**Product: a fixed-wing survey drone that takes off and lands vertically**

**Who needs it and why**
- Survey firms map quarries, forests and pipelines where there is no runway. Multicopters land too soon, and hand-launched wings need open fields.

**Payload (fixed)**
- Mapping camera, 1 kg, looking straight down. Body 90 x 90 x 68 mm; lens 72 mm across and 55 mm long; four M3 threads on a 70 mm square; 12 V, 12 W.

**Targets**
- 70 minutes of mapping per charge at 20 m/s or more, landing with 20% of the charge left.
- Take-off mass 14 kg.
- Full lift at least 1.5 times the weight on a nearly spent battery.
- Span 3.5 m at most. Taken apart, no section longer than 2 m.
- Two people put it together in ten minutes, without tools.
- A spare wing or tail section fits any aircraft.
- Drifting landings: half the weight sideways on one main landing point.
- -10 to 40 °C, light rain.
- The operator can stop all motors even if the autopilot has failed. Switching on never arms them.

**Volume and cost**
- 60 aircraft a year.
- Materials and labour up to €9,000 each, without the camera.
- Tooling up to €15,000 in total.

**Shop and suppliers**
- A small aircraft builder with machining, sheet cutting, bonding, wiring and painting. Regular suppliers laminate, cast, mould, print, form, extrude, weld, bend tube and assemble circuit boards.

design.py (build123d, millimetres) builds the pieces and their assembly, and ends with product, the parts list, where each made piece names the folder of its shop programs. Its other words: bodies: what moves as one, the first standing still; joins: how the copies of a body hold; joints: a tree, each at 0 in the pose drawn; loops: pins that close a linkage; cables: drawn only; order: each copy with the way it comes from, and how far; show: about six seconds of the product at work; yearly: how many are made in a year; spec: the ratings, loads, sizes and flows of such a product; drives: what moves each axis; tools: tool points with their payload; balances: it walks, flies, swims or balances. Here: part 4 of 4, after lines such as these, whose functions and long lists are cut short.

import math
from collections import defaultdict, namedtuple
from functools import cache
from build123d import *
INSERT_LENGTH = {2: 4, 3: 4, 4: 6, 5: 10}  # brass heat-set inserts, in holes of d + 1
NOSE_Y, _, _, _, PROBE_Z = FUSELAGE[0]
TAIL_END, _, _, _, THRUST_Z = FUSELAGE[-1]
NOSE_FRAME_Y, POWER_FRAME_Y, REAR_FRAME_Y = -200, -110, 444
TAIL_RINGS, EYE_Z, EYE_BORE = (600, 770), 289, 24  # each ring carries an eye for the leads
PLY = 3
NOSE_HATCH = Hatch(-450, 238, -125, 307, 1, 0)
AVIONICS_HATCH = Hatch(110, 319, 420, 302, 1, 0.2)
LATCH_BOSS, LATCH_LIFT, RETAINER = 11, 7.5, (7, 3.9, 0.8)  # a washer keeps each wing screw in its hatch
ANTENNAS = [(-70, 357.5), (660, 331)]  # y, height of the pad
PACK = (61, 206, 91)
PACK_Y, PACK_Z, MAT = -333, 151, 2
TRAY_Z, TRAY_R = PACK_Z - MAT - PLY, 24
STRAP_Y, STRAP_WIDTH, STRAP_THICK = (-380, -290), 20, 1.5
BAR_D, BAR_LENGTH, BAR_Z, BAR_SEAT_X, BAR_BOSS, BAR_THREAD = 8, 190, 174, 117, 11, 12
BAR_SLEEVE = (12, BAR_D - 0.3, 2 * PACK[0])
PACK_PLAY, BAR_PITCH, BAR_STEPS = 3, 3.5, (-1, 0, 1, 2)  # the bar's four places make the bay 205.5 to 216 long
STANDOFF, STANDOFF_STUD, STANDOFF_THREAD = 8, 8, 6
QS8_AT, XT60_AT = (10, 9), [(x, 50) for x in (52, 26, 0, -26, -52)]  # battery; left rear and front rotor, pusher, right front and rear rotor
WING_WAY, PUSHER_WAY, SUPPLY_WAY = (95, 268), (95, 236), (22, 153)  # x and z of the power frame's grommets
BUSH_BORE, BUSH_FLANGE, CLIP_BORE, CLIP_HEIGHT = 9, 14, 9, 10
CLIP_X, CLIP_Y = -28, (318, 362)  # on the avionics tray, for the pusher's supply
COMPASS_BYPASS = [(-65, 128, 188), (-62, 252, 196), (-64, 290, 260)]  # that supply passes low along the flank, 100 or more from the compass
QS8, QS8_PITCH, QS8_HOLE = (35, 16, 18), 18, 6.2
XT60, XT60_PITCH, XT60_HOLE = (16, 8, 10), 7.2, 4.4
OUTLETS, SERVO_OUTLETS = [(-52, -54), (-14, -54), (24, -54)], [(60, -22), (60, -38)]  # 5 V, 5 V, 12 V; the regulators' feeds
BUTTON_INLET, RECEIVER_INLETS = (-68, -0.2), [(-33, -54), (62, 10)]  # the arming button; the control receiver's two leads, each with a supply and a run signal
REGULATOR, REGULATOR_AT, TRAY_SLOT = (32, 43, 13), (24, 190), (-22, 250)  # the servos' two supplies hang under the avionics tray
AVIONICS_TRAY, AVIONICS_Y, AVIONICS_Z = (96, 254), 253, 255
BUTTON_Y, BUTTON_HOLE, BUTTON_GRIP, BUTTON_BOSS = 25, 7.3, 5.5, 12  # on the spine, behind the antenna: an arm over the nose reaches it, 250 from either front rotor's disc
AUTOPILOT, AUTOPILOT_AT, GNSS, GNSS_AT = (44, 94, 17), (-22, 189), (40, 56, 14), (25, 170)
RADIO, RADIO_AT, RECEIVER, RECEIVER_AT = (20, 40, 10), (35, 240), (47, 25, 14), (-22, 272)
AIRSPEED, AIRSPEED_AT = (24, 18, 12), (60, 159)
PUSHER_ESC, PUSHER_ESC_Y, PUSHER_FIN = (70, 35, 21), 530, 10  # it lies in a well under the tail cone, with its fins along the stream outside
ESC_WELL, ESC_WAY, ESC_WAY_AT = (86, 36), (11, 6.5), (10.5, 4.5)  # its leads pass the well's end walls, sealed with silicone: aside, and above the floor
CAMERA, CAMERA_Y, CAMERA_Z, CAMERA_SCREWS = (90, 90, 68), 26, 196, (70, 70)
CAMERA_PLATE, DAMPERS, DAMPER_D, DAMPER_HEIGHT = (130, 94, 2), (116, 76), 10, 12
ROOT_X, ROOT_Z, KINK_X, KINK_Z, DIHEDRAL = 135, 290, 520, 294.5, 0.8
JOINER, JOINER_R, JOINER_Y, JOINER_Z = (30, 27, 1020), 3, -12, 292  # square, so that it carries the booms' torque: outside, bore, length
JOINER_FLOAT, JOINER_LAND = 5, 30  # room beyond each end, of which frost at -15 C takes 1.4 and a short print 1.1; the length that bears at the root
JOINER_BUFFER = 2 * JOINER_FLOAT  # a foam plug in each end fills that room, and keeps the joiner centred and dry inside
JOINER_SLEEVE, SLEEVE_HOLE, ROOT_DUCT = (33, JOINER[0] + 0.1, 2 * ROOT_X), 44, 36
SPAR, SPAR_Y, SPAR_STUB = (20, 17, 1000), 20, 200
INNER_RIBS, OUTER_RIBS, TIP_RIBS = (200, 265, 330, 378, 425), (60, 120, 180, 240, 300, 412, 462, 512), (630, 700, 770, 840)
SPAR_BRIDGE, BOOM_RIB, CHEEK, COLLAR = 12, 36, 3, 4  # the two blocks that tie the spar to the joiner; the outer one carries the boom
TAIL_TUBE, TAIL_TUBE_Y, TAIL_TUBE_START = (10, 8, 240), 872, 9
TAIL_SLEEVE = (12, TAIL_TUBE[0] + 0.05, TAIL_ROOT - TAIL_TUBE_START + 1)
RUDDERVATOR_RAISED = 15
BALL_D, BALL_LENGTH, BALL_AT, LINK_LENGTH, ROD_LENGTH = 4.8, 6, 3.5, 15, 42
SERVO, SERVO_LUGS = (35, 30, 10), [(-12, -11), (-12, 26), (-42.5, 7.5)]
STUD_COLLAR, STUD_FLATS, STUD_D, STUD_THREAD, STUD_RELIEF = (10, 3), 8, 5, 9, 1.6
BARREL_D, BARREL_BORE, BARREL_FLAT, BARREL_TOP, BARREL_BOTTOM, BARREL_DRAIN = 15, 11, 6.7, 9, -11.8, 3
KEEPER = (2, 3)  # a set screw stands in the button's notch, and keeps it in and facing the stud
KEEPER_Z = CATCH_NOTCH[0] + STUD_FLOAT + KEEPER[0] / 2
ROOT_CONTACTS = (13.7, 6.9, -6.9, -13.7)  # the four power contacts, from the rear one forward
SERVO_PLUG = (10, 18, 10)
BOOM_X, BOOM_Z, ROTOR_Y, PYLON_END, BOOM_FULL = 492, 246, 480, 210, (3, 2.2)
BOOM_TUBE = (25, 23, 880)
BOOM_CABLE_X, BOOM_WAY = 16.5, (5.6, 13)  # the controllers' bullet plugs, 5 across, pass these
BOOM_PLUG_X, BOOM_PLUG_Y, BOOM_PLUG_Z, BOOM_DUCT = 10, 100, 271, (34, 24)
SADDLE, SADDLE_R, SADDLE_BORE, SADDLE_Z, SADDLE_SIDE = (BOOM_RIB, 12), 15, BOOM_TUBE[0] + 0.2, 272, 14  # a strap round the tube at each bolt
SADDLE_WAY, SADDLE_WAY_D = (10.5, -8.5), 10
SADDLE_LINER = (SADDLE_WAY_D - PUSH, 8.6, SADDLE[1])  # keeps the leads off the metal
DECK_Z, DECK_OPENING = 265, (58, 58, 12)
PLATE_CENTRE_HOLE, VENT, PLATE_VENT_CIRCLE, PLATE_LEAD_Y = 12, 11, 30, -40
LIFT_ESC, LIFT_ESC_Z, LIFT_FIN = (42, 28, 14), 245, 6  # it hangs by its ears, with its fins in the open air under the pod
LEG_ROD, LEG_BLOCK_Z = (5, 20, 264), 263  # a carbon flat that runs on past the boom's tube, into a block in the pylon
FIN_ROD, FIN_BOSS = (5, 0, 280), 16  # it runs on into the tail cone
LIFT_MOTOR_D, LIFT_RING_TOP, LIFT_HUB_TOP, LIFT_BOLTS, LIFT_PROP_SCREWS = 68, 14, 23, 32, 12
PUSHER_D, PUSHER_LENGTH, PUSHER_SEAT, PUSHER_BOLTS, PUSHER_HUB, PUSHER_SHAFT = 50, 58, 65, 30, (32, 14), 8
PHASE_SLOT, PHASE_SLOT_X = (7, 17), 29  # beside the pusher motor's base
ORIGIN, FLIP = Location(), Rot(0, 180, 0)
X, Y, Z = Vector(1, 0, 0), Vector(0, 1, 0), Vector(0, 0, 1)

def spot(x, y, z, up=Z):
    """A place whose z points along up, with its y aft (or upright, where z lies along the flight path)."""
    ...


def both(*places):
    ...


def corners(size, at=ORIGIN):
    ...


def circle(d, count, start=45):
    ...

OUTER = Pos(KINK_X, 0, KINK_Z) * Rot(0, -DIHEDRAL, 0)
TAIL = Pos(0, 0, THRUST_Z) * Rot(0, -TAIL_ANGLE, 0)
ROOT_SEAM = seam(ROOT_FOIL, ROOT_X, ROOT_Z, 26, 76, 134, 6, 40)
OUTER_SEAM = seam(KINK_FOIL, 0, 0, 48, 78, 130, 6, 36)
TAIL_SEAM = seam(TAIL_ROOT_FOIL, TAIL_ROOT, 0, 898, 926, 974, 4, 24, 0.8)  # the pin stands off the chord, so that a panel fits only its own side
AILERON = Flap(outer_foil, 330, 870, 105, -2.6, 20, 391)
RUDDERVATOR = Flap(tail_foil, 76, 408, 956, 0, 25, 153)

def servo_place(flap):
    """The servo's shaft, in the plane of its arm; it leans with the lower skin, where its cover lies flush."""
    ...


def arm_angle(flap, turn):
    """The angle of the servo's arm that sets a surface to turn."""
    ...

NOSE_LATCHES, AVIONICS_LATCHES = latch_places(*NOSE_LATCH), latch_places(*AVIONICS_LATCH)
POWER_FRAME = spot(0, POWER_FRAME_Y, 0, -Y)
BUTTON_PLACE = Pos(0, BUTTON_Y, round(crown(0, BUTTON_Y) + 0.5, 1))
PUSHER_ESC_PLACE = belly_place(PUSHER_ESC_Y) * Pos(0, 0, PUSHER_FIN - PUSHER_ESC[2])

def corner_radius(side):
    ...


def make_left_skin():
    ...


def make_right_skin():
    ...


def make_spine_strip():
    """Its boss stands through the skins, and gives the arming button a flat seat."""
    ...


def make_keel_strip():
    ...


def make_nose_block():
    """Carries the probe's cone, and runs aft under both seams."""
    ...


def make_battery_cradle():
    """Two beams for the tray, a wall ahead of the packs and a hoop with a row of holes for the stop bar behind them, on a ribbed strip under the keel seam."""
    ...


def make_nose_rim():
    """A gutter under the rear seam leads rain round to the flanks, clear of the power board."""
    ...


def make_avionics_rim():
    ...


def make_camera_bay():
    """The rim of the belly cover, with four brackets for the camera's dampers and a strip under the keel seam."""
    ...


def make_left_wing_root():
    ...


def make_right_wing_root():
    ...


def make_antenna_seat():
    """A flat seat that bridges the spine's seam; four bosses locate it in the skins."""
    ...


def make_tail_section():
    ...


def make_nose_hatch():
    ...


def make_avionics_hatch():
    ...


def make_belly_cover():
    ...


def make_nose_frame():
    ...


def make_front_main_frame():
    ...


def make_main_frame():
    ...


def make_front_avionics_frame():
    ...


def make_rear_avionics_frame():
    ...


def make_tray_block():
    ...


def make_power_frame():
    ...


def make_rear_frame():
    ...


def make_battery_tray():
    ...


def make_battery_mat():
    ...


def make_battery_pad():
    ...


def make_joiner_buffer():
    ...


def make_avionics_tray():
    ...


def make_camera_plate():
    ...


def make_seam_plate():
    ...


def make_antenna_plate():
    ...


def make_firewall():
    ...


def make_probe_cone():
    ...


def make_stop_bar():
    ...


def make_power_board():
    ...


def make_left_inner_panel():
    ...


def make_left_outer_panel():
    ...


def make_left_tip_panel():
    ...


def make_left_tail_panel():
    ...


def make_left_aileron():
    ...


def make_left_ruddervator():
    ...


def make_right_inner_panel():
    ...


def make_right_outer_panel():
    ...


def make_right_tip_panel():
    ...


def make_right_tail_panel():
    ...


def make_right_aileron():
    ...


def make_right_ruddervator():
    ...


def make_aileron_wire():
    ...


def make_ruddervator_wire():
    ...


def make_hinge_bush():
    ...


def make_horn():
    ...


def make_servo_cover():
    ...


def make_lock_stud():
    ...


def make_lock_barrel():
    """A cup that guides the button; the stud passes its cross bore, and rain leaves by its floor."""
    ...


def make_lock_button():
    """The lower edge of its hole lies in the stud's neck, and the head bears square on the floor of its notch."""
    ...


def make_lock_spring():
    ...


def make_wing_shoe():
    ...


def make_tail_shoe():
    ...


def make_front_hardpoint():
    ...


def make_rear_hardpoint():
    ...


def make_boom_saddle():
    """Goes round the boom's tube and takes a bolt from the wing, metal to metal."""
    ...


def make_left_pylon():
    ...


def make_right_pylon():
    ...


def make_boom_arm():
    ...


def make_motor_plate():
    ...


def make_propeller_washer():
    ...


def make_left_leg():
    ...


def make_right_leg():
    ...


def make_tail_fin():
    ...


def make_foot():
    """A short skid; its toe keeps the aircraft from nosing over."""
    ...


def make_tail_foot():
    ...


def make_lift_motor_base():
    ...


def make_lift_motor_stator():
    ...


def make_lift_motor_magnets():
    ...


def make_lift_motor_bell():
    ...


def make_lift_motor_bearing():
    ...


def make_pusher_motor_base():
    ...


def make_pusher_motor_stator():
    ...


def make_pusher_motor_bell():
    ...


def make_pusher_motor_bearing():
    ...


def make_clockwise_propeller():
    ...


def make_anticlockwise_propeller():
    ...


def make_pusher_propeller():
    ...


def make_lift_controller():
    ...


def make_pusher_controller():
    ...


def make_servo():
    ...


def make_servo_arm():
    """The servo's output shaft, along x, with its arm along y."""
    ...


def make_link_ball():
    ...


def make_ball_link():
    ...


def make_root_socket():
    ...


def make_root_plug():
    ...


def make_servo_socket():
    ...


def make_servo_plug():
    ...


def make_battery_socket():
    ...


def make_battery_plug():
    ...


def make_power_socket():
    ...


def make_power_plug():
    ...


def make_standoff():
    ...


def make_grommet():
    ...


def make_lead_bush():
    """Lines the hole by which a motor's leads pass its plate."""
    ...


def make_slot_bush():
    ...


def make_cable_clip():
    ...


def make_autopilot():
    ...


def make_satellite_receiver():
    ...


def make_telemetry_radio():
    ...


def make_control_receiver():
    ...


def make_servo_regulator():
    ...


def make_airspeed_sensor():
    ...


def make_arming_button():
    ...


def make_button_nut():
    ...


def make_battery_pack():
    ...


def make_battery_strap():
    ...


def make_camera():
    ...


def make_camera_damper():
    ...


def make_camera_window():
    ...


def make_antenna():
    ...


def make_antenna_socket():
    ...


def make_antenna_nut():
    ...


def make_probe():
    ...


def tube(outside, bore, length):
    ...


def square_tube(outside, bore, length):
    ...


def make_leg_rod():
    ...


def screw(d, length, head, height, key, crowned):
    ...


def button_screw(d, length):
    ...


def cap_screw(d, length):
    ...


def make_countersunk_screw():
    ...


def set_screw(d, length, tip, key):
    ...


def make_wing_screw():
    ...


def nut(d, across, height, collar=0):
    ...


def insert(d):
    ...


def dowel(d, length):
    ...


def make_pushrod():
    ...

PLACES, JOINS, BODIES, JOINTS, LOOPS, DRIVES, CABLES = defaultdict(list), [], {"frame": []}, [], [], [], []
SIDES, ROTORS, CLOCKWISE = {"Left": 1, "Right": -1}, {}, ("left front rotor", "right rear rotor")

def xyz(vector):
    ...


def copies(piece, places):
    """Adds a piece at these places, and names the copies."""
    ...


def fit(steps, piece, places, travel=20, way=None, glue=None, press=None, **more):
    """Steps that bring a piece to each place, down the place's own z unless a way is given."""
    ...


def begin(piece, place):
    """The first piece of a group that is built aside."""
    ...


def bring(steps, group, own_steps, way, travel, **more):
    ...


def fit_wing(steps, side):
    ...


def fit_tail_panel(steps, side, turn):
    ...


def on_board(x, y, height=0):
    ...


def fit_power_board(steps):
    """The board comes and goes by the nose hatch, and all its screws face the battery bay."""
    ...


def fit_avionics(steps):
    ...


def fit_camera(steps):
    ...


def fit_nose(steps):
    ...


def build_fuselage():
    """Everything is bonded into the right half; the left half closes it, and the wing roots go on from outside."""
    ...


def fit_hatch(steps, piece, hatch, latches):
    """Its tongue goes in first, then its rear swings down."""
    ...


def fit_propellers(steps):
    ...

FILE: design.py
def assembly_order():
    steps = build_fuselage()
    fit_avionics(steps)
    fit_camera(steps)
    fit_power_board(steps)
    fit_nose(steps)
    joiner, own = begin("Main joiner", spot(-JOINER[2] / 2, JOINER_Y, JOINER_Z, X))
    fit(own, "Joiner buffer", both(spot(JOINER[2] / 2 + JOINER_FLOAT - JOINER_BUFFER, JOINER_Y, JOINER_Z, X)), 10, glue=joiner)
    bring(steps, "joiner", own, X, JOINER[2] / 2 + ROOT_X + 20)
    for side, turn in zip(SIDES, (RUDDERVATOR_RAISED, 0)):
        fit_wing(steps, side)
        fit_tail_panel(steps, side, turn)
    packs = copies("Battery pack", [Pos(way * PACK[0] / 2, PACK_Y, PACK_Z) for way in (1, -1)])
    steps += [{"put": [pack], "path": [xyz(Y * PACK_PLAY / 2), xyz(Z * 220)]} for pack in packs]  # lowered clear of pad and bar, then slid forward
    straps = copies("Battery strap", [spot(0, y, (TRAY_Z + PACK_Z + PACK[2]) / 2, Y) for y in STRAP_Y])
    steps += [{"put": [strap], "in_place": "threaded"} for strap in straps]
    JOINS.extend([strap, name, "tie"] for strap in straps for name in [*packs, "Battery tray-1"])  # drawn tight through a ring and closed by hook and loop
    fit(steps, "Battery plug", [on_board(*QS8_AT)], 20, press="Battery socket-1")  # plugged in by hand and held by its sprung contacts
    fit_hatch(steps, "Nose hatch", NOSE_HATCH, NOSE_LATCHES)
    fit_hatch(steps, "Avionics hatch", AVIONICS_HATCH, AVIONICS_LATCHES)
    fit_propellers(steps)
    return steps


ORDER = assembly_order()

# ---------------------------------------------------------------- harness
# Leads end in keyed plugs at packs, servos, controllers and avionics, and solder cups are potted; these and the lacing are left out


def lead(d, colour, *points, side="Left"):
    """A cable along straight runs between the points, with round bends."""
    points = [Vector(SIDES[side] * x, y, z) for x, y, z in points]
    ways = [(b - a).normalized() for a, b in zip(points, points[1:])]
    runs = [(b - a).length for a, b in zip(points, points[1:])]
    wanted = [0, *(4 * d * math.tan(math.radians(a.get_angle(b)) / 2) for a, b in zip(ways, ways[1:])), 0]
    share = [min(1, 0.96 * run / (a + b + 1e-9)) for run, a, b in zip(runs, wanted, wanted[1:])]
    through = [(points[0], ways[0])]
    for k in range(1, len(ways)):
        back = max(1, wanted[k] * min(share[k - 1], share[k]))
        through += [(points[k] - ways[k - 1] * back, ways[k - 1]), (points[k] + ways[k] * back, ways[k])]
    through.append((points[-1], ways[-1]))
    CABLES.append({"d": d, "finish": f"{colour} rubber", "through": [["frame", xyz(point), xyz(way)] for point, way in through]})


def flat_lead(across, *points, side="Left", serial=False):
    """Ground, supply and signal, side by side; a serial lead has a signal each way."""
    d, colours = (1, ("brown", "red", "orange", "yellow")) if serial else (1.2, ("brown", "red", "orange"))
    for k, colour in enumerate(colours):
        lead(d, colour, *(Vector(point) + across * (d + 0.1) * (k - (len(colours) - 1) / 2) for point in points), side=side)


def twin_lead(*points, d=1.6, colours=("red", "black"), across=X + Y + Z, side="Left"):
    """A supply or a signal and its return, side by side."""
    for way, colour in zip((1, -1), colours):
        lead(d, colour, *(Vector(point) + across * 3 / 8 * d * way for point in points), side=side)


def sense_cores(count, *points):
    """Signal cores along the edges of a twin lead whose two plugs face along y."""
    first, *bends, last = map(Vector, points)
    for way, colour in ((1.6, "orange"), (-1.6, "yellow"))[:count]:
        lead(1.2, colour, first + (X + Z) * way, *(point + (X + Y + Z) * way for point in bends), last + (X + Z) * way)


def at(place, x, y, z):
    return tuple((place * Pos(x, y, z)).position)


def battery_leads():
    rear, (x, y, z) = PACK_Y + PACK[1] / 2, on_board(*QS8_AT, 2 * QS8[2]).position
    for way, colour in ((1, "red"), (-1, "black")):
        pole = x + way * QS8_PITCH / 2
        lead(6, colour, (way * 22, rear, 228), (way * 22, rear + 16, 228), (pole, y - 16, z), (pole, y, z))
    lead(6, "black", (26, rear, 200), (26, rear + 28, 200), (-26, rear + 28, 200), (-26, rear, 200))


def rotor_leads(side):
    """A fused pair from the board to each controller, by the root's plug and the boom's; beside it, the throttle signal and its ground for the isolated input."""
    (_, plug_y, plug_z), back = ROOT_SEAM.plug.position, SERVO_PLUG[2] + 2
    last_rib, esc_y, plug_top = BOOM_X - BOOM_RIB / 2 - 3, ROTOR_Y - LIFT_ESC[1] / 2, BOOM_PLUG_Z + 2 * XT60[2]
    for pair, end in enumerate((1, -1)):  # rear and front
        x, y, z = on_board(*XT60_AT[pair], 2 * XT60[2]).position
        plug_x, lane_x = BOOM_X - end * BOOM_PLUG_X, BOOM_X - end * BOOM_CABLE_X

        def boom_run(aside, up, lane_z, end_z):
            saddles = [(BOOM_X + SADDLE_WAY[0] + aside, y, SADDLE_Z + SADDLE_WAY[1] + up) for y in (70, -62)] * (end < 0)
            return [*saddles, (lane_x, end * 135, lane_z), (lane_x, end * (esc_y - 45), lane_z), (lane_x, end * esc_y, end_z)]

        for k, way in enumerate((1, -1)):
            n, colour = 2 * pair + k, "red" if way == SIDES[side] else "black"
            pole, loop, lane, contact = x + way * XT60_PITCH / 2, y - 14 - 4 * n, WING_WAY[0] + 3.6 * (n - 1.5), plug_y + ROOT_CONTACTS[n]
            lead(3.4, colour, (pole, y, z), (pole, loop, z), (lane, loop, WING_WAY[1]), (lane, 20, WING_WAY[1]), (lane, contact, plug_z), (ROOT_X - back, contact, plug_z), side=side)
            pin, lane = BOOM_PLUG_Y + way * XT60_PITCH / 2, (86, 82, 74, 70)[n]
            lead(3.4, colour, (ROOT_X + back, contact, plug_z), (ROOT_X + 30, contact, plug_z), (INNER_RIBS[0], lane, 292), (INNER_RIBS[-1], lane, 295),
                 (last_rib - 14, pin - 16 * pair, 298), (plug_x - 3, pin, 298.5), (plug_x, pin, plug_top), side=side)
            lower = way * end > 0  # the pole that lies nearer to its rotor takes the lower lane
            lead(3.4, colour, (plug_x, pin, BOOM_PLUG_Z), (plug_x, pin + end * 5, 262 if lower else 265),
                 *boom_run(1.8 * way, -1.5, BOOM_Z + 3.6 * (not lower), LIFT_ESC_Z - 4 + 3.6 * (not lower)), side=side)
        hole = (BOOM_X - end * 2, BOOM_PLUG_Y + end * 4)
        twin_lead((ROOT_X + back, plug_y + end, plug_z + 2), (INNER_RIBS[0], 78 + end, 296), (INNER_RIBS[-1], 78 + end, 299), (last_rib, 92 + end, 300),
                  (*hole, 302.5), (*hole, 263), *boom_run(0, 2.5, BOOM_Z + 6.3, LIFT_ESC_Z + 2), d=1.2, colours=("white", "brown"), across=Y + Z - X * end, side=side)
        for phase in (-2.4, 0, 2.4):
            points = ((LIFT_ESC[1] / 2, LIFT_ESC_Z - 1), (2 - PLATE_LEAD_Y, LIFT_ESC_Z + 1), (2 - PLATE_LEAD_Y, DECK_Z + 4.6), (33, DECK_Z + 4.6))
            lead(2.4, "black", *((BOOM_X + phase, end * (ROTOR_Y + y), z) for y, z in points), side=side)


def servo_leads(side):
    (_, plug_y, plug_z), back = ROOT_SEAM.plug.position, SERVO_PLUG[2] + 2
    kink, servo = OUTER * OUTER_SEAM.plug, OUTER * servo_place(AILERON)
    flat_lead(Y, (ROOT_X + back, plug_y, plug_z - 2), (165, plug_y, plug_z - 2), (INNER_RIBS[0], 78, 287), (470, 78, 291), at(kink, 0, 0, -22), at(kink, 0, 0, -SERVO_PLUG[2]), side=side)
    flat_lead(Y, at(kink, 0, 0, SERVO_PLUG[2]), at(kink, 0, 0, 30), at(OUTER, OUTER_RIBS[0], 62, 0), at(OUTER, OUTER_RIBS[4], 62, 0), at(servo, -65, 18, 0), at(servo, -4 - SERVO[0], 18, 0), side=side)
    plug, servo = TAIL * TAIL_SEAM.plug, TAIL * servo_place(RUDDERVATOR)
    flat_lead(Y, at(plug, 0, 0, SERVO_PLUG[2]), at(plug, 0, 0, 24), at(servo, -52, 18, 0), at(servo, -4 - SERVO[0], 18, 0), side=side)


def through_frame(outlet, x, z, loop=14):
    """From a small plug on the board, forward in a loop and aft into a grommet."""
    start = on_board(*outlet, 7).position
    return [tuple(start), tuple(start - Y * loop), (x, start.Y - loop, z)]


def from_well(end, aside):
    """From the front (end -1) or the rear of the pusher's controller through the wall of its well."""
    return [at(PUSHER_ESC_PLACE, end * x, aside, ESC_WAY_AT[1]) for x in (PUSHER_ESC[0] / 2, ESC_WELL[0] / 2 + 9)]

def fuselage_leads():
    top, way_in = AVIONICS_Z + PLY, ROOT_X - SERVO_PLUG[2] - 2
    pilot_x, front, rear = AUTOPILOT_AT[0], AUTOPILOT_AT[1] - AUTOPILOT[1] / 2, AUTOPILOT_AT[1] + AUTOPILOT[1] / 2
    x, y, z = on_board(*XT60_AT[2], 2 * XT60[2]).position
    for way, colour in ((1, "red"), (-1, "black")):
        pole, loop, lane = x + way * XT60_PITCH / 2, y - 32 - 2 * way, PUSHER_WAY[1] + 2 * way
        clipped, bypass = top + CLIP_HEIGHT + 2 * way, (Vector(point) + (2 * X - Y + Z) * way for point in COMPASS_BYPASS)
        lead(3.6, colour, (pole, y, z), (pole, loop, z), (-PUSHER_WAY[0], loop, lane), (-PUSHER_WAY[0], 80, lane), *bypass,
             (CLIP_X, CLIP_Y[0] - 12, clipped), (CLIP_X, CLIP_Y[1] + 26, clipped), (2 * way - ESC_WAY_AT[0], REAR_FRAME_Y, 248), *from_well(-1, 2 * way - ESC_WAY_AT[0])[::-1])
    for x, z, stacked in ((1.7, -1, -3.2), (-1.7, -1, 0), (0, 2, 3.2)):  # the pusher's phases
        aside, bushed = -ESC_WAY_AT[0] - stacked, THRUST_Z + stacked
        lead(3, "black", *from_well(1, aside), (aside, TAIL_RINGS[0], 253), (x, 740, 283 + z), (x, 790, 283 + z), (x - 14, 850, 277 + z), (x - 14, 900, 278 + z), (x - 18, 975, 286 + z),
             (-PHASE_SLOT_X, TAIL_END - 14, bushed), (-PHASE_SLOT_X, TAIL_END + 5, bushed), (1 - PUSHER_D / 2, TAIL_END + 8.5, bushed))
    way_x, way_z = SUPPLY_WAY
    for outlet, x, port, signals in zip(OUTLETS, (-way_x - 3, -way_x + 3), (pilot_x - 4, pilot_x + 4), (1, 2)):  # the switch's state; pack voltage and current
        run = (*through_frame(outlet, x, way_z), (x, -85, way_z), (port, -85, 270), (port, 100, 270), (port, 125, top + 6), (port, front, top + 6))
        twin_lead(*run)
        sense_cores(signals, *run)
    twin_lead(*through_frame(OUTLETS[2], way_x - 3, way_z), (way_x - 3, -85, way_z), (way_x - 3, -85, 240), (way_x - 3, CAMERA_Y - CAMERA[1] / 2, 240))
    way_x, way_z = PUSHER_WAY
    for outlet, way, port in zip(SERVO_OUTLETS, (-1, 1), (-32, -12)):  # to each regulator, and on to its own servo rail
        x, lane, level = way * REGULATOR_AT[0], way_x + 2 * way, AVIONICS_Z - REGULATOR[2] / 2
        twin_lead(*through_frame(outlet, lane, way_z, 20), (lane, 70, way_z), (x, 130, way_z), (x, 148, way_z), (x, REGULATOR_AT[1] - REGULATOR[1] / 2, level))
        twin_lead((x - 10, REGULATOR_AT[1] + REGULATOR[1] / 2, level), (port, TRAY_SLOT[1], level), (port, TRAY_SLOT[1], top + 12), (port, rear, top + 12))
    plug = TAIL * TAIL_SEAM.plug
    for side, way in SIDES.items():
        port, (_, y, z) = way * (pilot_x + 18 * way), ROOT_SEAM.plug.position
        lead(3.2, "white", (port, front, top + 13), (port, 112, top + 13), (70, y + 16, z + 8), (98, y, z + 7), (way_in, y, z), side=side)
        port = way * (pilot_x + 4 * way)
        flat_lead(Z, (port, rear, top + 12), (port, rear + 9, top + 12), (port, rear + 22, 286), (9, 440, 292), (9, 790, 290), (9, 845, 281), (9, 900, 281), at(plug, 0, 0, -40), at(plug, 0, 0, -SERVO_PLUG[2]), side=side)
    (y0, z0), (y1, z1), gnss_x = *ANTENNAS, GNSS_AT[0]
    lead(2.6, "black", (0, y0, z0 - 6.5), (0, y0, z0 - 32), (gnss_x, 60, z0 - 38), (gnss_x, 120, top + 7), (gnss_x, GNSS_AT[1] - GNSS[1] / 2, top + 7))
    lead(2.6, "black", (0, y1, z1 - 6.5), (0, y1, 297), (0, 440, 297), (14, 260, 284), (14, 220, top + 7), (14, GNSS_AT[1] + GNSS[1] / 2, top + 7))
    ports = [(pilot_x + x, AUTOPILOT_AT[1] + y, top + AUTOPILOT[2] - 4) for x, y in ((10, -28), (10, 28), (-10, 38), (10, 38), (-10, 28), (-10, -38), (10, -38))]
    units = [(*GNSS_AT, top + GNSS[2]), (*RADIO_AT, top + RADIO[2]), (RECEIVER_AT[0] - 12, RECEIVER_AT[1], top + RECEIVER[2])]
    for port, unit, serial in zip(ports, units, (True, True, False)):
        flat_lead(Z.cross(Vector(unit) - Vector(port)).normalized(), port, (*port[:2], 291), (*unit[:2], 291), unit, serial=serial)
    flat_lead(X, ports[3], (*ports[3][:2], 287), (4, 300, 280), (ESC_WAY_AT[0], 390, 270), (ESC_WAY_AT[0], REAR_FRAME_Y, 248), *from_well(-1, ESC_WAY_AT[0])[::-1])  # the pusher's throttle
    for way in (-1, 1):  # the arming button
        x, z = 5 - way_x, way_z + way
        lead(1.4, "white", *(at(BUTTON_PLACE, 2 * way, 0, back) for back in (-19, -26)), (-50, 40 + way, 312), (x, 40, z), *through_frame((BUTTON_INLET[0], BUTTON_INLET[1] + 1.25 * way), x, z)[::-1])
    x, z, side_face = -SUPPLY_WAY[0], SUPPLY_WAY[1] - 5, RECEIVER_AT[0] - RECEIVER[0] / 2  # the receiver's own supply, and its run signal
    flat_lead((X + Z).normalized(), *through_frame(RECEIVER_INLETS[0], x, z), (x, -78, z), (-36, -78, 270), (-36, 100, 270), (-53, 135, 274), (-56, RECEIVER_AT[1], top + 11), (side_face, RECEIVER_AT[1], top + 11))
    x, z, side_face = way_x, way_z + 6, RECEIVER_AT[0] + RECEIVER[0] / 2  # its second supply and run signal, along the left flank
    flat_lead(Z, *through_frame(RECEIVER_INLETS[1], x, z), (x, 60, z), (64, 125, top + 8), (64, RECEIVER_AT[1], top + 8), (side_face, RECEIVER_AT[1], top + 8))
    lead(2, "white", ports[5], (*ports[5][:2], 292), (-30, 40, 292), (-30, 40, CAMERA_Z + CAMERA[2]))
    sensor = POWER_FRAME * Pos(*AIRSPEED_AT, PLY)
    x, z = SUPPLY_WAY[0] + 4, SUPPLY_WAY[1]
    flat_lead(X, at(sensor, -8, 0, AIRSPEED[2]), at(sensor, -8, 0, 22), (x, -135, z), (x, -80, z), (52, -80, 270), (52, 30, 270), (ports[6][0], 120, 295), (*ports[6][:2], 295), ports[6])
    for way in (-1, 1):  # total and static pressure
        lead(3, "white", (1.6 * way, NOSE_Y + 22, PROBE_Z), (1.6 * way, -550, PROBE_Z), (2 * way, -450, TRAY_Z - 11), (2 * way, -215, TRAY_Z - 11), at(sensor, 3 * way, 0, 50), at(sensor, 3 * way, 0, AIRSPEED[2] + 4))


battery_leads()
fuselage_leads()
for name in SIDES:
    rotor_leads(name)
    servo_leads(name)

# ---------------------------------------------------------------- the aircraft


def placed(name, piece):
    return [place * piece for place in PLACES[name]]


if __name__ == "__main__":
    assembly = Compound(children=[
        *placed("Left skin", make_left_skin()),  # Left skin
        *placed("Right skin", make_right_skin()),  # Right skin
        *placed("Tail section", make_tail_section()),  # Tail section
        *placed("Nose hatch", make_nose_hatch()),  # Nose hatch
        *placed("Avionics hatch", make_avionics_hatch()),  # Avionics hatch
        *placed("Belly cover", make_belly_cover()),  # Belly cover
        *placed("Antenna seat", make_antenna_seat()),  # Antenna seat
        *placed("Boom arm", make_boom_arm()),  # Boom arm
        *placed("Tail fin", make_tail_fin()),  # Tail fin
        *placed("Foot", make_foot()),  # Foot
        *placed("Tail foot", make_tail_foot()),  # Tail foot
        *placed("Left wing root", make_left_wing_root()),  # Left wing root
        *placed("Left inner panel", make_left_inner_panel()),  # Left inner panel
        *placed("Left outer panel", make_left_outer_panel()),  # Left outer panel
        *placed("Left tip panel", make_left_tip_panel()),  # Left tip panel
        *placed("Left tail panel", make_left_tail_panel()),  # Left tail panel
        *placed("Left aileron", make_left_aileron()),  # Left aileron
        *placed("Left ruddervator", make_left_ruddervator()),  # Left ruddervator
        *placed("Left pylon", make_left_pylon()),  # Left pylon
        *placed("Left leg", make_left_leg()),  # Left leg
        *placed("Right wing root", make_right_wing_root()),  # Right wing root
        *placed("Right inner panel", make_right_inner_panel()),  # Right inner panel
        *placed("Right outer panel", make_right_outer_panel()),  # Right outer panel
        *placed("Right tip panel", make_right_tip_panel()),  # Right tip panel
        *placed("Right tail panel", make_right_tail_panel()),  # Right tail panel
        *placed("Right aileron", make_right_aileron()),  # Right aileron
        *placed("Right ruddervator", make_right_ruddervator()),  # Right ruddervator
        *placed("Right pylon", make_right_pylon()),  # Right pylon
        *placed("Right leg", make_right_leg()),  # Right leg
        *placed("Nose block", make_nose_block()),  # Nose block
        *placed("Battery cradle", make_battery_cradle()),  # Battery cradle
        *placed("Nose rim", make_nose_rim()),  # Nose rim
        *placed("Avionics rim", make_avionics_rim()),  # Avionics rim
        *placed("Camera bay", make_camera_bay()),  # Camera bay
        *placed("Spine strip", make_spine_strip()),  # Spine strip
        *placed("Keel strip", make_keel_strip()),  # Keel strip
        *placed("Tray block", make_tray_block()),  # Tray block
        *placed("Nose frame", make_nose_frame()),  # Nose frame
        *placed("Power frame", make_power_frame()),  # Power frame
        *placed("Front main frame", make_front_main_frame()),  # Front main frame
        *placed("Main frame", make_main_frame()),  # Main frame
        *placed("Front avionics frame", make_front_avionics_frame()),  # Front avionics frame
        *placed("Rear avionics frame", make_rear_avionics_frame()),  # Rear avionics frame
        *placed("Rear frame", make_rear_frame()),  # Rear frame
        *placed("Battery tray", make_battery_tray()),  # Battery tray
        *placed("Avionics tray", make_avionics_tray()),  # Avionics tray
        *placed("Battery mat", make_battery_mat()),  # Battery mat
        *placed("Battery pad", make_battery_pad()),  # Battery pad
        *placed("Joiner buffer", make_joiner_buffer()),  # Joiner buffer
        *placed("Motor plate", make_motor_plate()),  # Motor plate
        *placed("Boom saddle", make_boom_saddle()),  # Boom saddle
        *placed("Firewall", make_firewall()),  # Firewall
        *placed("Camera plate", make_camera_plate()),  # Camera plate
        *placed("Horn", make_horn()),  # Horn
        *placed("Probe cone", make_probe_cone()),  # Probe cone
        *placed("Lock barrel", make_lock_barrel()),  # Lock barrel
        *placed("Front hardpoint", make_front_hardpoint()),  # Front hardpoint
        *placed("Rear hardpoint", make_rear_hardpoint()),  # Rear hardpoint
        *placed("Antenna plate", make_antenna_plate()),  # Antenna plate
        *placed("Seam plate", make_seam_plate()),  # Seam plate
        *placed("Propeller washer", make_propeller_washer()),  # Propeller washer
        *placed("Servo cover", make_servo_cover()),  # Servo cover
        *placed("Stop bar", make_stop_bar()),  # Stop bar
        *placed("Lock stud", make_lock_stud()),  # Lock stud
        *placed("Lock button", make_lock_button()),  # Lock button
        *placed("Lock spring", make_lock_spring()),  # Lock spring
        *placed("Wing shoe", make_wing_shoe()),  # Wing shoe
        *placed("Tail shoe", make_tail_shoe()),  # Tail shoe
        *placed("Hinge bush", make_hinge_bush()),  # Hinge bush
        *placed("Aileron wire", make_aileron_wire()),  # Aileron wire
        *placed("Ruddervator wire", make_ruddervator_wire()),  # Ruddervator wire
        *placed("Power board", make_power_board()),  # Power board
        *placed("Main joiner", square_tube(*JOINER)),  # Main joiner
        *placed("Joiner sleeve", square_tube(*JOINER_SLEEVE)),  # Joiner sleeve
        *placed("Spar", tube(*SPAR)),  # Spar
        *placed("Boom tube", tube(*BOOM_TUBE)),  # Boom tube
        *placed("Tail joiner", tube(*TAIL_TUBE)),  # Tail joiner
        *placed("Tail sleeve", tube(*TAIL_SLEEVE)),  # Tail sleeve
        *placed("Leg rod", make_leg_rod()),  # Leg rod
        *placed("Fin rod", tube(*FIN_ROD)),  # Fin rod
        *placed("Lift motor base", make_lift_motor_base()),  # Lift motor base
        *placed("Lift motor stator", make_lift_motor_stator()),  # Lift motor stator
        *placed("Lift motor magnets", make_lift_motor_magnets()),  # Lift motor magnets
        *placed("Lift motor bell", make_lift_motor_bell()),  # Lift motor bell
        *placed("Lift motor bearing", make_lift_motor_bearing()),  # Lift motor bearing
        *placed("Pusher motor base", make_pusher_motor_base()),  # Pusher motor base
        *placed("Pusher motor stator", make_pusher_motor_stator()),  # Pusher motor stator
        *placed("Pusher motor bell", make_pusher_motor_bell()),  # Pusher motor bell
        *placed("Pusher motor bearing", make_pusher_motor_bearing()),  # Pusher motor bearing
        *placed("Clockwise propeller", make_clockwise_propeller()),  # Clockwise propeller
        *placed("Anticlockwise propeller", make_anticlockwise_propeller()),  # Anticlockwise propeller
        *placed("Pusher propeller", make_pusher_propeller()),  # Pusher propeller
        *placed("Lift controller", make_lift_controller()),  # Lift controller
        *placed("Pusher controller", make_pusher_controller()),  # Pusher controller
        *placed("Servo", make_servo()),  # Servo
        *placed("Servo regulator", make_servo_regulator()),  # Servo regulator
        *placed("Servo arm", make_servo_arm()),  # Servo arm
        *placed("Ball link", make_ball_link()),  # Ball link
        *placed("Link ball", make_link_ball()),  # Link ball
        *placed("Root socket", make_root_socket()),  # Root socket
        *placed("Root plug", make_root_plug()),  # Root plug
        *placed("Servo socket", make_servo_socket()),  # Servo socket
        *placed("Servo plug", make_servo_plug()),  # Servo plug
        *placed("Battery socket", make_battery_socket()),  # Battery socket
        *placed("Battery plug", make_battery_plug()),  # Battery plug
        *placed("Power socket", make_power_socket()),  # Power socket
        *placed("Power plug", make_power_plug()),  # Power plug
        *placed("Battery pack", make_battery_pack()),  # Battery pack
        *placed("Bar sleeve", tube(*BAR_SLEEVE)),  # Bar sleeve
        *placed("Battery strap", make_battery_strap()),  # Battery strap
        *placed("Autopilot", make_autopilot()),  # Autopilot
        *placed("Satellite receiver", make_satellite_receiver()),  # Satellite receiver
        *placed("Telemetry radio", make_telemetry_radio()),  # Telemetry radio
        *placed("Control receiver", make_control_receiver()),  # Control receiver
        *placed("Airspeed sensor", make_airspeed_sensor()),  # Airspeed sensor
        *placed("Arming button", make_arming_button()),  # Arming button
        *placed("Button nut", make_button_nut()),  # Button nut
        *placed("Probe", make_probe()),  # Probe
        *placed("Antenna", make_antenna()),  # Antenna
        *placed("Antenna socket", make_antenna_socket()),  # Antenna socket
        *placed("Antenna nut", make_antenna_nut()),  # Antenna nut
        *placed("Camera", make_camera()),  # Camera
        *placed("Camera damper", make_camera_damper()),  # Camera damper
        *placed("Camera window", make_camera_window()),  # Camera window
        *placed("Wing screw", make_wing_screw()),  # Wing screw
        *placed("Retaining washer", tube(*RETAINER)),  # Retaining washer
        *placed("Standoff", make_standoff()),  # Standoff
        *placed("Grommet", make_grommet()),  # Grommet
        *placed("Lead bush", make_lead_bush()),  # Lead bush
        *placed("Slot bush", make_slot_bush()),  # Slot bush
        *placed("Saddle liner", tube(*SADDLE_LINER)),  # Saddle liner
        *placed("Cable clip", make_cable_clip()),  # Cable clip
        *placed("Insert M2", insert(2)),  # Insert M2
        *placed("Insert M3", insert(3)),  # Insert M3
        *placed("Insert M4", insert(4)),  # Insert M4
        *placed("Insert M5", insert(5)),  # Insert M5
        *placed("Screw M2x6", screw(2, 6, 4, 1.6, 1.3, True)),  # Screw M2x6
        *placed("Screw M2x10", cap_screw(2, 10)),  # Screw M2x10
        *placed("Screw M3x6", button_screw(3, 6)),  # Screw M3x6
        *placed("Screw M3x8", button_screw(3, 8)),  # Screw M3x8
        *placed("Screw M3x12", cap_screw(3, 12)),  # Screw M3x12
        *placed("Countersunk screw", make_countersunk_screw()),  # Countersunk screw
        *placed("Screw M4x8", button_screw(4, 8)),  # Screw M4x8
        *placed("Screw M4x30", cap_screw(4, 30)),  # Screw M4x30
        *placed("Screw M5x40", cap_screw(5, 40)),  # Screw M5x40
        *placed("Screw M5x45", cap_screw(5, 45)),  # Screw M5x45
        *placed("Tapping screw", screw(2.2, 6.5, 4, 1.6, 1.3, True)),  # Tapping screw
        *placed("Plate screw", screw(2.2, 6.5, 4, 1.6, 1.3, True)),  # Plate screw
        *placed("Set screw M2x3", set_screw(*KEEPER, 1.5, 0.9)),  # Set screw M2x3
        *placed("Set screw M4x6", set_screw(4, 6, 3.1, 2)),  # Set screw M4x6
        *placed("Nut M2", nut(2, 4, 1.6)),  # Nut M2
        *placed("Locknut M3", nut(3, 5.5, 2.4, 4)),  # Locknut M3
        *placed("Locknut M8", nut(8, 13, 6.8, 9.2)),  # Locknut M8
        *placed("Washer M8", tube(16, 8.4, 1.6)),  # Washer M8
        *placed("Root pin", dowel(*ROOT_SEAM[3:])),  # Root pin
        *placed("Outer pin", dowel(*OUTER_SEAM[3:])),  # Outer pin
        *placed("Tail pin", dowel(*TAIL_SEAM[3:])),  # Tail pin
        *placed("Pushrod", make_pushrod()),  # Pushrod
    ])

PAINT = "#8aa0b9 paint"
LIFT_MOTOR = "brushless outrunner motor 6009, 220 rpm/V, 44 V 1600 W"
PUSHER_MOTOR = "brushless outrunner motor 4130, 160 rpm/V, 44 V 1500 W"
WING_SERVO = "digital wing servo 30 x 10 x 35, 7.4 V, 1.05 N m, steel gears 300:1"
BALL_LINK = "ball link M2 with brass ball"
SINTERED = ["Tail section", "Nose hatch", "Avionics hatch", "Belly cover", "Antenna seat", "Boom arm", "Tail fin", "Foot", "Tail foot",
            *(f"{side} {piece}" for side in SIDES for piece in ("wing root", "inner panel", "outer panel", "tip panel", "tail panel", "aileron", "ruddervator", "pylon", "leg"))]


def made(names, material, finish, **more):
    return {name: {"folder": name.lower().replace(" ", "_"), "material": material, "finish": finish, **more} for name in names}


def unit(name, finish, grams, material="ABS", threads=()):
    return {"bought": name, "finish": finish, "material": material, "grams": grams, **({"threads": list(threads)} if threads else {})}


def carbon(kind, area, length):
    return unit(f"carbon fibre {kind}, {length} long", "black plastic", round(area * length * 0.00155), "carbon fibre")


def round_carbon(outside, bore, length):
    return carbon(f"tube {outside} x {bore:g}" if bore else f"rod {outside}", math.pi / 4 * (outside ** 2 - bore ** 2), length)


def square_carbon(outside, bore, length):
    corners_off = (4 - math.pi) * (corner_radius(outside) ** 2 - corner_radius(bore) ** 2)
    return carbon(f"square tube {outside} x {bore:g}, wrapped at 0 and 45 degrees", outside ** 2 - bore ** 2 - corners_off, length)


def thread(d, pitch, places, z0, z1, male=False):
    return [{"male": male, "d": d, "pitch": pitch, "from": xyz(at(place, 0, 0, z0)), "to": xyz(at(place, 0, 0, z1))} for place in places]


def stick(roll=0, pitch=0, yaw=0):
    """The four servos' angles for these deflections; the ruddervators mix pitch and yaw."""
    return {f"{side.lower()} {name} servo": round(arm_angle(flap, turn) - arm_angle(flap, drawn), 1)
            for (side, way), raised_by in zip(SIDES.items(), (RUDDERVATOR_RAISED, 0))
            for name, flap, turn, drawn in (("aileron", AILERON, way * roll, 0), ("ruddervator", RUDDERVATOR, pitch - way * yaw, raised_by))}


def revolutions(lift, push):
    return {name: lift * (-360 if name in CLOCKWISE else 360) for name in ROTORS} | {"pusher": 360 * push}


ALUMINIUM = "aluminium 6061-T6"
product = {
    "name": "Fixed-wing VTOL survey drone",
    "yearly": 60,
    "pieces": {
        **made(["Left skin", "Right skin"], "ABS", PAINT),
        **made(SINTERED, "PA12", PAINT),
        **made(["Nose block", "Battery cradle", "Nose rim", "Avionics rim", "Camera bay", "Spine strip", "Keel strip", "Tray block"], "PA12", "grey plastic"),
        **made(["Nose frame", "Power frame", "Front main frame", "Main frame", "Front avionics frame", "Rear avionics frame", "Rear frame", "Battery tray", "Avionics tray"], "plywood", "plywood"),
        **made(["Battery mat", "Battery pad", "Joiner buffer"], "foam", "black foam"),
        **made(["Motor plate", "Firewall", "Camera plate", "Horn"], ALUMINIUM, "black anodised aluminium"),
        **made(["Probe cone", "Front hardpoint", "Rear hardpoint", "Antenna plate", "Seam plate", "Propeller washer"], ALUMINIUM, "aluminium"),
        **made(["Servo cover"], ALUMINIUM, PAINT),
        **made(["Stop bar"], ALUMINIUM, "aluminium", threads=thread(4, 0.7, [ORIGIN, FLIP], BAR_LENGTH / 2, BAR_LENGTH / 2 - BAR_THREAD)),
        **made(["Boom saddle"], ALUMINIUM, "aluminium", threads=thread(5, 0.8, [ORIGIN], 0, BOOM_Z + SADDLE_BORE / 2 - SADDLE_Z)),
        **made(["Lock barrel"], ALUMINIUM, "aluminium", threads=thread(KEEPER[0], 0.4, [spot(0, 0, KEEPER_Z, -Y)], BARREL_D / 2, BARREL_BORE / 2)),
        **made(["Wing shoe", "Tail shoe"], ALUMINIUM, "aluminium"),
        **made(["Hinge bush"], "brass C360", "brass"),
        **made(["Lock button"], "stainless steel 303", "stainless steel"),
        **made(["Lock spring"], "stainless steel 304", "stainless steel"),
        **made(["Lock stud"], "stainless steel 303", "stainless steel", threads=thread(STUD_D, 0.8, [ORIGIN], -STUD_RELIEF, -STUD_THREAD, True)),
        **made(["Aileron wire", "Ruddervator wire"], "stainless steel 304", "stainless steel"),
        **made(["Power board"], "FR4", "green plastic"),
        "Main joiner": square_carbon(*JOINER), "Joiner sleeve": square_carbon(*JOINER_SLEEVE), "Spar": round_carbon(*SPAR), "Boom tube": round_carbon(*BOOM_TUBE),
        "Tail joiner": round_carbon(*TAIL_TUBE), "Tail sleeve": round_carbon(*TAIL_SLEEVE), "Fin rod": round_carbon(*FIN_ROD),
        "Leg rod": carbon(f"flat bar {LEG_ROD[0]} x {LEG_ROD[1]}", LEG_ROD[0] * LEG_ROD[1], LEG_ROD[2]),
        "Lift motor base": unit(LIFT_MOTOR, "black anodised aluminium", 29, ALUMINIUM, thread(4, 0.7, circle(LIFT_BOLTS, 4), 0, 6)),
        "Lift motor stator": unit(LIFT_MOTOR, "copper", 92, "copper"),
        "Lift motor magnets": unit(LIFT_MOTOR, "blackened steel", 50, "steel C45"),
        "Lift motor bell": unit(LIFT_MOTOR, "aluminium", 26, ALUMINIUM, thread(3, 0.5, circle(LIFT_PROP_SCREWS, 2, 0), LIFT_HUB_TOP, LIFT_HUB_TOP - 6.3)),
        "Lift motor bearing": unit(LIFT_MOTOR, "steel", 4, "bearing steel 100Cr6"),
        "Pusher motor base": unit(PUSHER_MOTOR, "black anodised aluminium", 50, ALUMINIUM, thread(4, 0.7, circle(PUSHER_BOLTS, 4), 0, 7)),
        "Pusher motor stator": unit(PUSHER_MOTOR, "copper", 190, "copper"),
        "Pusher motor bell": unit(PUSHER_MOTOR, "blackened steel", 160, "steel C45", thread(8, 1.25, [Pos(0, 0, PUSHER_SEAT + PUSHER_HUB[1])], -2, 14, True)),
        "Pusher motor bearing": unit(PUSHER_MOTOR, "steel", 4, "bearing steel 100Cr6"),
        "Clockwise propeller": unit("carbon propeller 19 x 5.7, clockwise", "#3c3e42 plastic", 28, "carbon fibre"),
        "Anticlockwise propeller": unit("carbon propeller 19 x 5.7, anticlockwise", "#3c3e42 plastic", 28, "carbon fibre"),
        "Pusher propeller": unit("carbon pusher propeller 20 x 11", "black plastic", 70, "carbon fibre"),
        "Lift controller": unit("brushless speed controller 60 V 40 A for 14S, with input capacitors and isolated input", "black anodised aluminium", 42, ALUMINIUM),
        "Pusher controller": unit("sealed brushless speed controller 60 V 60 A for 14S, with heat sink, input capacitors and isolated input", "black anodised aluminium", 80, ALUMINIUM),
        "Servo": unit(WING_SERVO, "black anodised aluminium", 26, ALUMINIUM),
        "Servo regulator": unit("servo regulator 60 V to 7.4 V, 10 A", "black anodised aluminium", 35, ALUMINIUM),
        "Servo arm": unit(WING_SERVO, "#c8362e paint", 3, ALUMINIUM),
        "Ball link": unit(BALL_LINK, "black plastic", 0.4, "PA6", thread(2, 0.4, [spot(0, 0, 0, Y)], LINK_LENGTH, 6)),
        "Link ball": unit(BALL_LINK, "brass", 0.4, "brass C360"),
        "Root socket": unit("D-sub 9W4 socket with float bushes, machined contacts 4 x 40 A", "steel", 18),
        "Root plug": unit("D-sub 9W4 plug with float bushes, machined contacts 4 x 40 A", "steel", 18),
        "Servo socket": unit("six-pole blind-mate panel socket, keyed", "green plastic", 2.5, "PA6"),
        "Servo plug": unit("six-pole blind-mate panel plug with floating insert, keyed", "green plastic", 2.5, "PA6"),
        "Battery socket": unit("QS8 socket, 110 A, 300 A peak", "black plastic", 15, "PA6"),
        "Battery plug": unit("QS8-S anti-spark plug, 110 A, 300 A peak", "black plastic", 19, "PA6"),
        "Power socket": unit("XT60 socket, 30 A, 60 A peak", "yellow plastic", 3, "PA6"),
        "Power plug": unit("XT60 plug, 30 A, 60 A peak", "yellow plastic", 4, "PA6"),
        "Battery pack": unit("lithium polymer battery 6S 22.2 V 22 Ah with protection and thermistor", "dark grey plastic", 2350),
        "Bar sleeve": unit("silicone sleeve 12 x 7.7, for a bar of 8", "black rubber", 9, "silicone"),
        "Battery strap": unit("hook-and-loop strap with ring, 20 x 600", "black fabric", 10, "fabric"),
        "Autopilot": unit("autopilot with gyros, accelerometers, barometer and compass, 5 V 3 W", "#e8741c plastic", 75),
        "Satellite receiver": unit("RTK satellite receiver for two antennas, 5 V 1 W", "dark grey plastic", 35),
        "Telemetry radio": unit("telemetry radio 900 MHz with antenna, 5 V 2 W", "blue plastic", 18),
        "Control receiver": unit("control receiver 2.4 GHz with antenna, two separate supply inputs and two switched outputs, 5 V 0.5 W", "black plastic", 16),
        "Airspeed sensor": unit("differential pressure sensor, 5 V 0.1 W", "black plastic", 8),
        "Arming button": unit("sealed momentary push button switch M7, 30 V 1 A", "red plastic", 4, "PA6", thread(7, 0.75, [ORIGIN], -BUTTON_GRIP, 3.5, True)),
        "Button nut": unit("panel nut M7 x 0.75", "brass", 0.6, "brass C360", thread(7, 0.75, [ORIGIN], 0, 2)),
        "Probe": unit("pitot-static tube 6 x 92", "aluminium", 7, ALUMINIUM),
        "Antenna": unit("helical satellite antenna, SMA", "#2e3238 plastic", 24, threads=thread(6.35, 0.706, [ORIGIN], 0, 6)),
        "Antenna socket": unit("SMA bulkhead jack", "brass", 4, "brass C360", thread(6.35, 0.706, [ORIGIN], 4.5, 10, True) + thread(6.35, 0.706, [ORIGIN], 0, -8, True)),
        "Antenna nut": unit("SMA nut 1/4-36", "brass", 0.5, "brass C360", thread(6.35, 0.706, [ORIGIN], 0, 2)),
        "Camera": unit("mapping camera with 35 mm lens, 12 V 12 W", "black anodised aluminium", 1000, ALUMINIUM, thread(3, 0.5, corners(CAMERA_SCREWS), 0, 6)),
        "Camera damper": unit("rubber mount 10 x 12, M3 stud and nut", "black rubber", 3, "rubber",
                              thread(3, 0.5, [ORIGIN], 0, -5, True) + thread(3, 0.5, [ORIGIN], DAMPER_HEIGHT, DAMPER_HEIGHT - 5)),
        "Camera window": unit("coated optical window 70 x 2", "clear", 19, "glass"),
        "Wing screw": unit("wing screw M4 x 17 with locking patch", "aluminium", 2, ALUMINIUM, thread(4, 0.7, [ORIGIN], 0, -17, True)),
        "Retaining washer": unit("nylon retaining washer for M4, 7 x 0.8", "white plastic", 0.03, "PA6"),
        "Standoff": unit("hexagon standoff M3 x 8 with stud", "brass", 1.7, "brass C360",
                         thread(3, 0.5, [ORIGIN], 0, -STANDOFF_THREAD) + thread(3, 0.5, [ORIGIN], -STANDOFF, -STANDOFF - STANDOFF_STUD, True)),
        "Grommet": unit("push-in rubber grommet, bore 20, for a hole of 23 in a wall of 3", "black rubber", 1.2, "rubber"),
        "Lead bush": unit("flanged nylon bush, bore 9, for a hole of 11", "black plastic", 0.3, "PA6"),
        "Slot bush": unit("flanged nylon bush for a slot of 7 x 17", "black plastic", 0.3, "PA6"),
        "Saddle liner": unit("plain nylon bush, bore 8.6, 12 long, for a hole of 10", "black plastic", 0.2, "PA6"),
        "Cable clip": unit("self-adhesive nylon cable clip, bore 9", "white plastic", 0.6, "PA6"),
        **{f"Insert M{d}": {"bought": f"INSERT M{d}x{length}"} for d, length in INSERT_LENGTH.items()},
        "Plate screw": {"bought": "TAPPING 2.2x6.5", "finish": "blackened steel", "material": "stainless steel 304"},
        # Every screw, stud and plain nut is set with thread-locker
        **{name: {"bought": standard, "finish": "stainless steel"} for name, standard in {
            "Screw M2x6": "ISO7045 M2x6", "Screw M2x10": "ISO4762 M2x10", "Screw M3x6": "ISO7380 M3x6", "Screw M3x8": "ISO7380 M3x8",
            "Tapping screw": "TAPPING 2.2x6.5", "Set screw M2x3": "ISO4026 M2x3", "Screw M3x12": "ISO4762 M3x12", "Countersunk screw": "ISO10642 M3x8",
            "Screw M4x8": "ISO7380 M4x8", "Screw M4x30": "ISO4762 M4x30", "Screw M5x40": "ISO4762 M5x40", "Screw M5x45": "ISO4762 M5x45", "Set screw M4x6": "ISO4026 M4x6",
            "Nut M2": "ISO4032 M2", "Locknut M3": "ISO10511 M3", "Locknut M8": "ISO7040 M8", "Washer M8": "ISO7089 M8",
            "Root pin": "ISO2338 6x40", "Outer pin": "ISO2338 6x36", "Tail pin": "ISO2338 4x24", "Pushrod": "ROD M2x42"}.items()},
    },
    "bodies": BODIES,
    "joins": JOINS,
    "joints": JOINTS,  # what moves in flight; hatches and panel locks are worked on the ground, and stand in the order
    "loops": LOOPS,
    # The aircraft weighs 155 N with its leads. A lift rotor gives 39 N at 5,700 rpm and 0.86 N m in the hover
    # On spent packs, which sag from 43.2 to 39.7 V, it gives 71 N at 7,750 rpm, 1.6 N m and 36 A: 1.84 times the weight, and 1.64 in air of 85% density
    # The pusher gives 12 N at 5,000 rpm and 0.8 N m in the cruise at 23 m/s, and 76 N at rest, where its controller holds it to 1.5 kW
    # That controller's fins, 0.0135 m2 in the stream, shed 0.7 W/K: it runs 14 K over the air in the cruise and 43 K in a climb
    # At 30 m/s and full deflection a surface asks 0.25 N m of its servo
    "drives": DRIVES,

    "tools": [{"on": "Camera plate-1", "at": [0, CAMERA_Y, CAMERA_Z], "payload_kg": 1}],
    "balances": True,  # it flies; on the ground it stands on its three feet
    # 44.4 V (50.4 V charged), 55 A in the hover, 146 A at full lift, 200 A with all five controllers at their limit:
    #   two packs in series, 8 AWG, through the anti-spark plug (the isolator) and the board's shunts
    #   each of the five controllers, 40 A peak, behind its own 40 A fuse: XT60 and 14 AWG; three phases to its motor
    #   each rotor's pair has two 40 A contacts of the root plug and an XT60 on the boom; the pusher's controller is set to 35 A
    #   the root plug's five small contacts: servo supply, signal ground, the aileron's signal and two throttles; each isolated input has its own core back to that ground
    #   five converters, each behind its own fuse, stay live when a controller's fuse opens or the drives are cut
    # 5 V 3 A, twice: the board's converters to the autopilot's two inputs; the first lead also brings the state of the drives' switch, the second pack voltage and current
    #   the autopilot feeds and reads satellite receiver, telemetry radio and airspeed sensor, each by its own lead, and only reads the control receiver
    # 5 V 0.5 A, twice: both converters, through diodes and a fuse for each lead, to the control receiver's two inputs; each lead brings a run signal back
    # 7.4 V 10 A, twice: each regulator to one of the autopilot's two servo rails, and on with the signals to one side's aileron and ruddervator servos, 2 A each at stall
    # 12 V 3 A: the board to the camera, which the autopilot triggers
    # The motors have no encoders or brakes. The board's switch, five 100 V 300 A transistors in the controllers' return, cuts all five without the autopilot:
    #   it closes only when the board is armed and both run signals are high, so a broken lead shows on the ground; either signal then keeps it closed
    #   a receiver that is dead or starting stops the drives
    #   in flight the receiver holds both signals if the link is lost, and the autopilot brings the aircraft home
    #   every power-up is disarmed. The button arms only while both run signals are low; pressed while either is high, it cuts the drives
    #   the controllers' capacitors charge first through a 10 ohm PTC, in about 70 ms, and the switch waits until less than 4 V lies across it
    "cables": CABLES,
    "order": ORDER,
    "show": [
        {"move": stick(roll=18, yaw=22), "seconds": 0.8},  # control check
        {"move": stick(roll=-18, yaw=-22), "seconds": 0.8},
        {"move": stick() | revolutions(4, 0), "seconds": 1.5, "steady": True},  # hover
        {"move": stick(pitch=10) | revolutions(7, 3), "seconds": 1.5, "steady": True},  # transition
        {"move": stick(roll=10) | revolutions(7, 8), "seconds": 1.5, "steady": True},  # cruise
    ],
    "spec": {
        "grams": 14000,
        "volts": 44.4,
        "loads": [{"on": "Motor plate-1", "newtons": 75, "way": xyz(Z)}, {"on": "Firewall-1", "newtons": 80, "way": xyz(-Y)},  # full thrust
                  {"on": "Foot-1", "newtons": 75, "way": xyz(-X)}],
    },
}
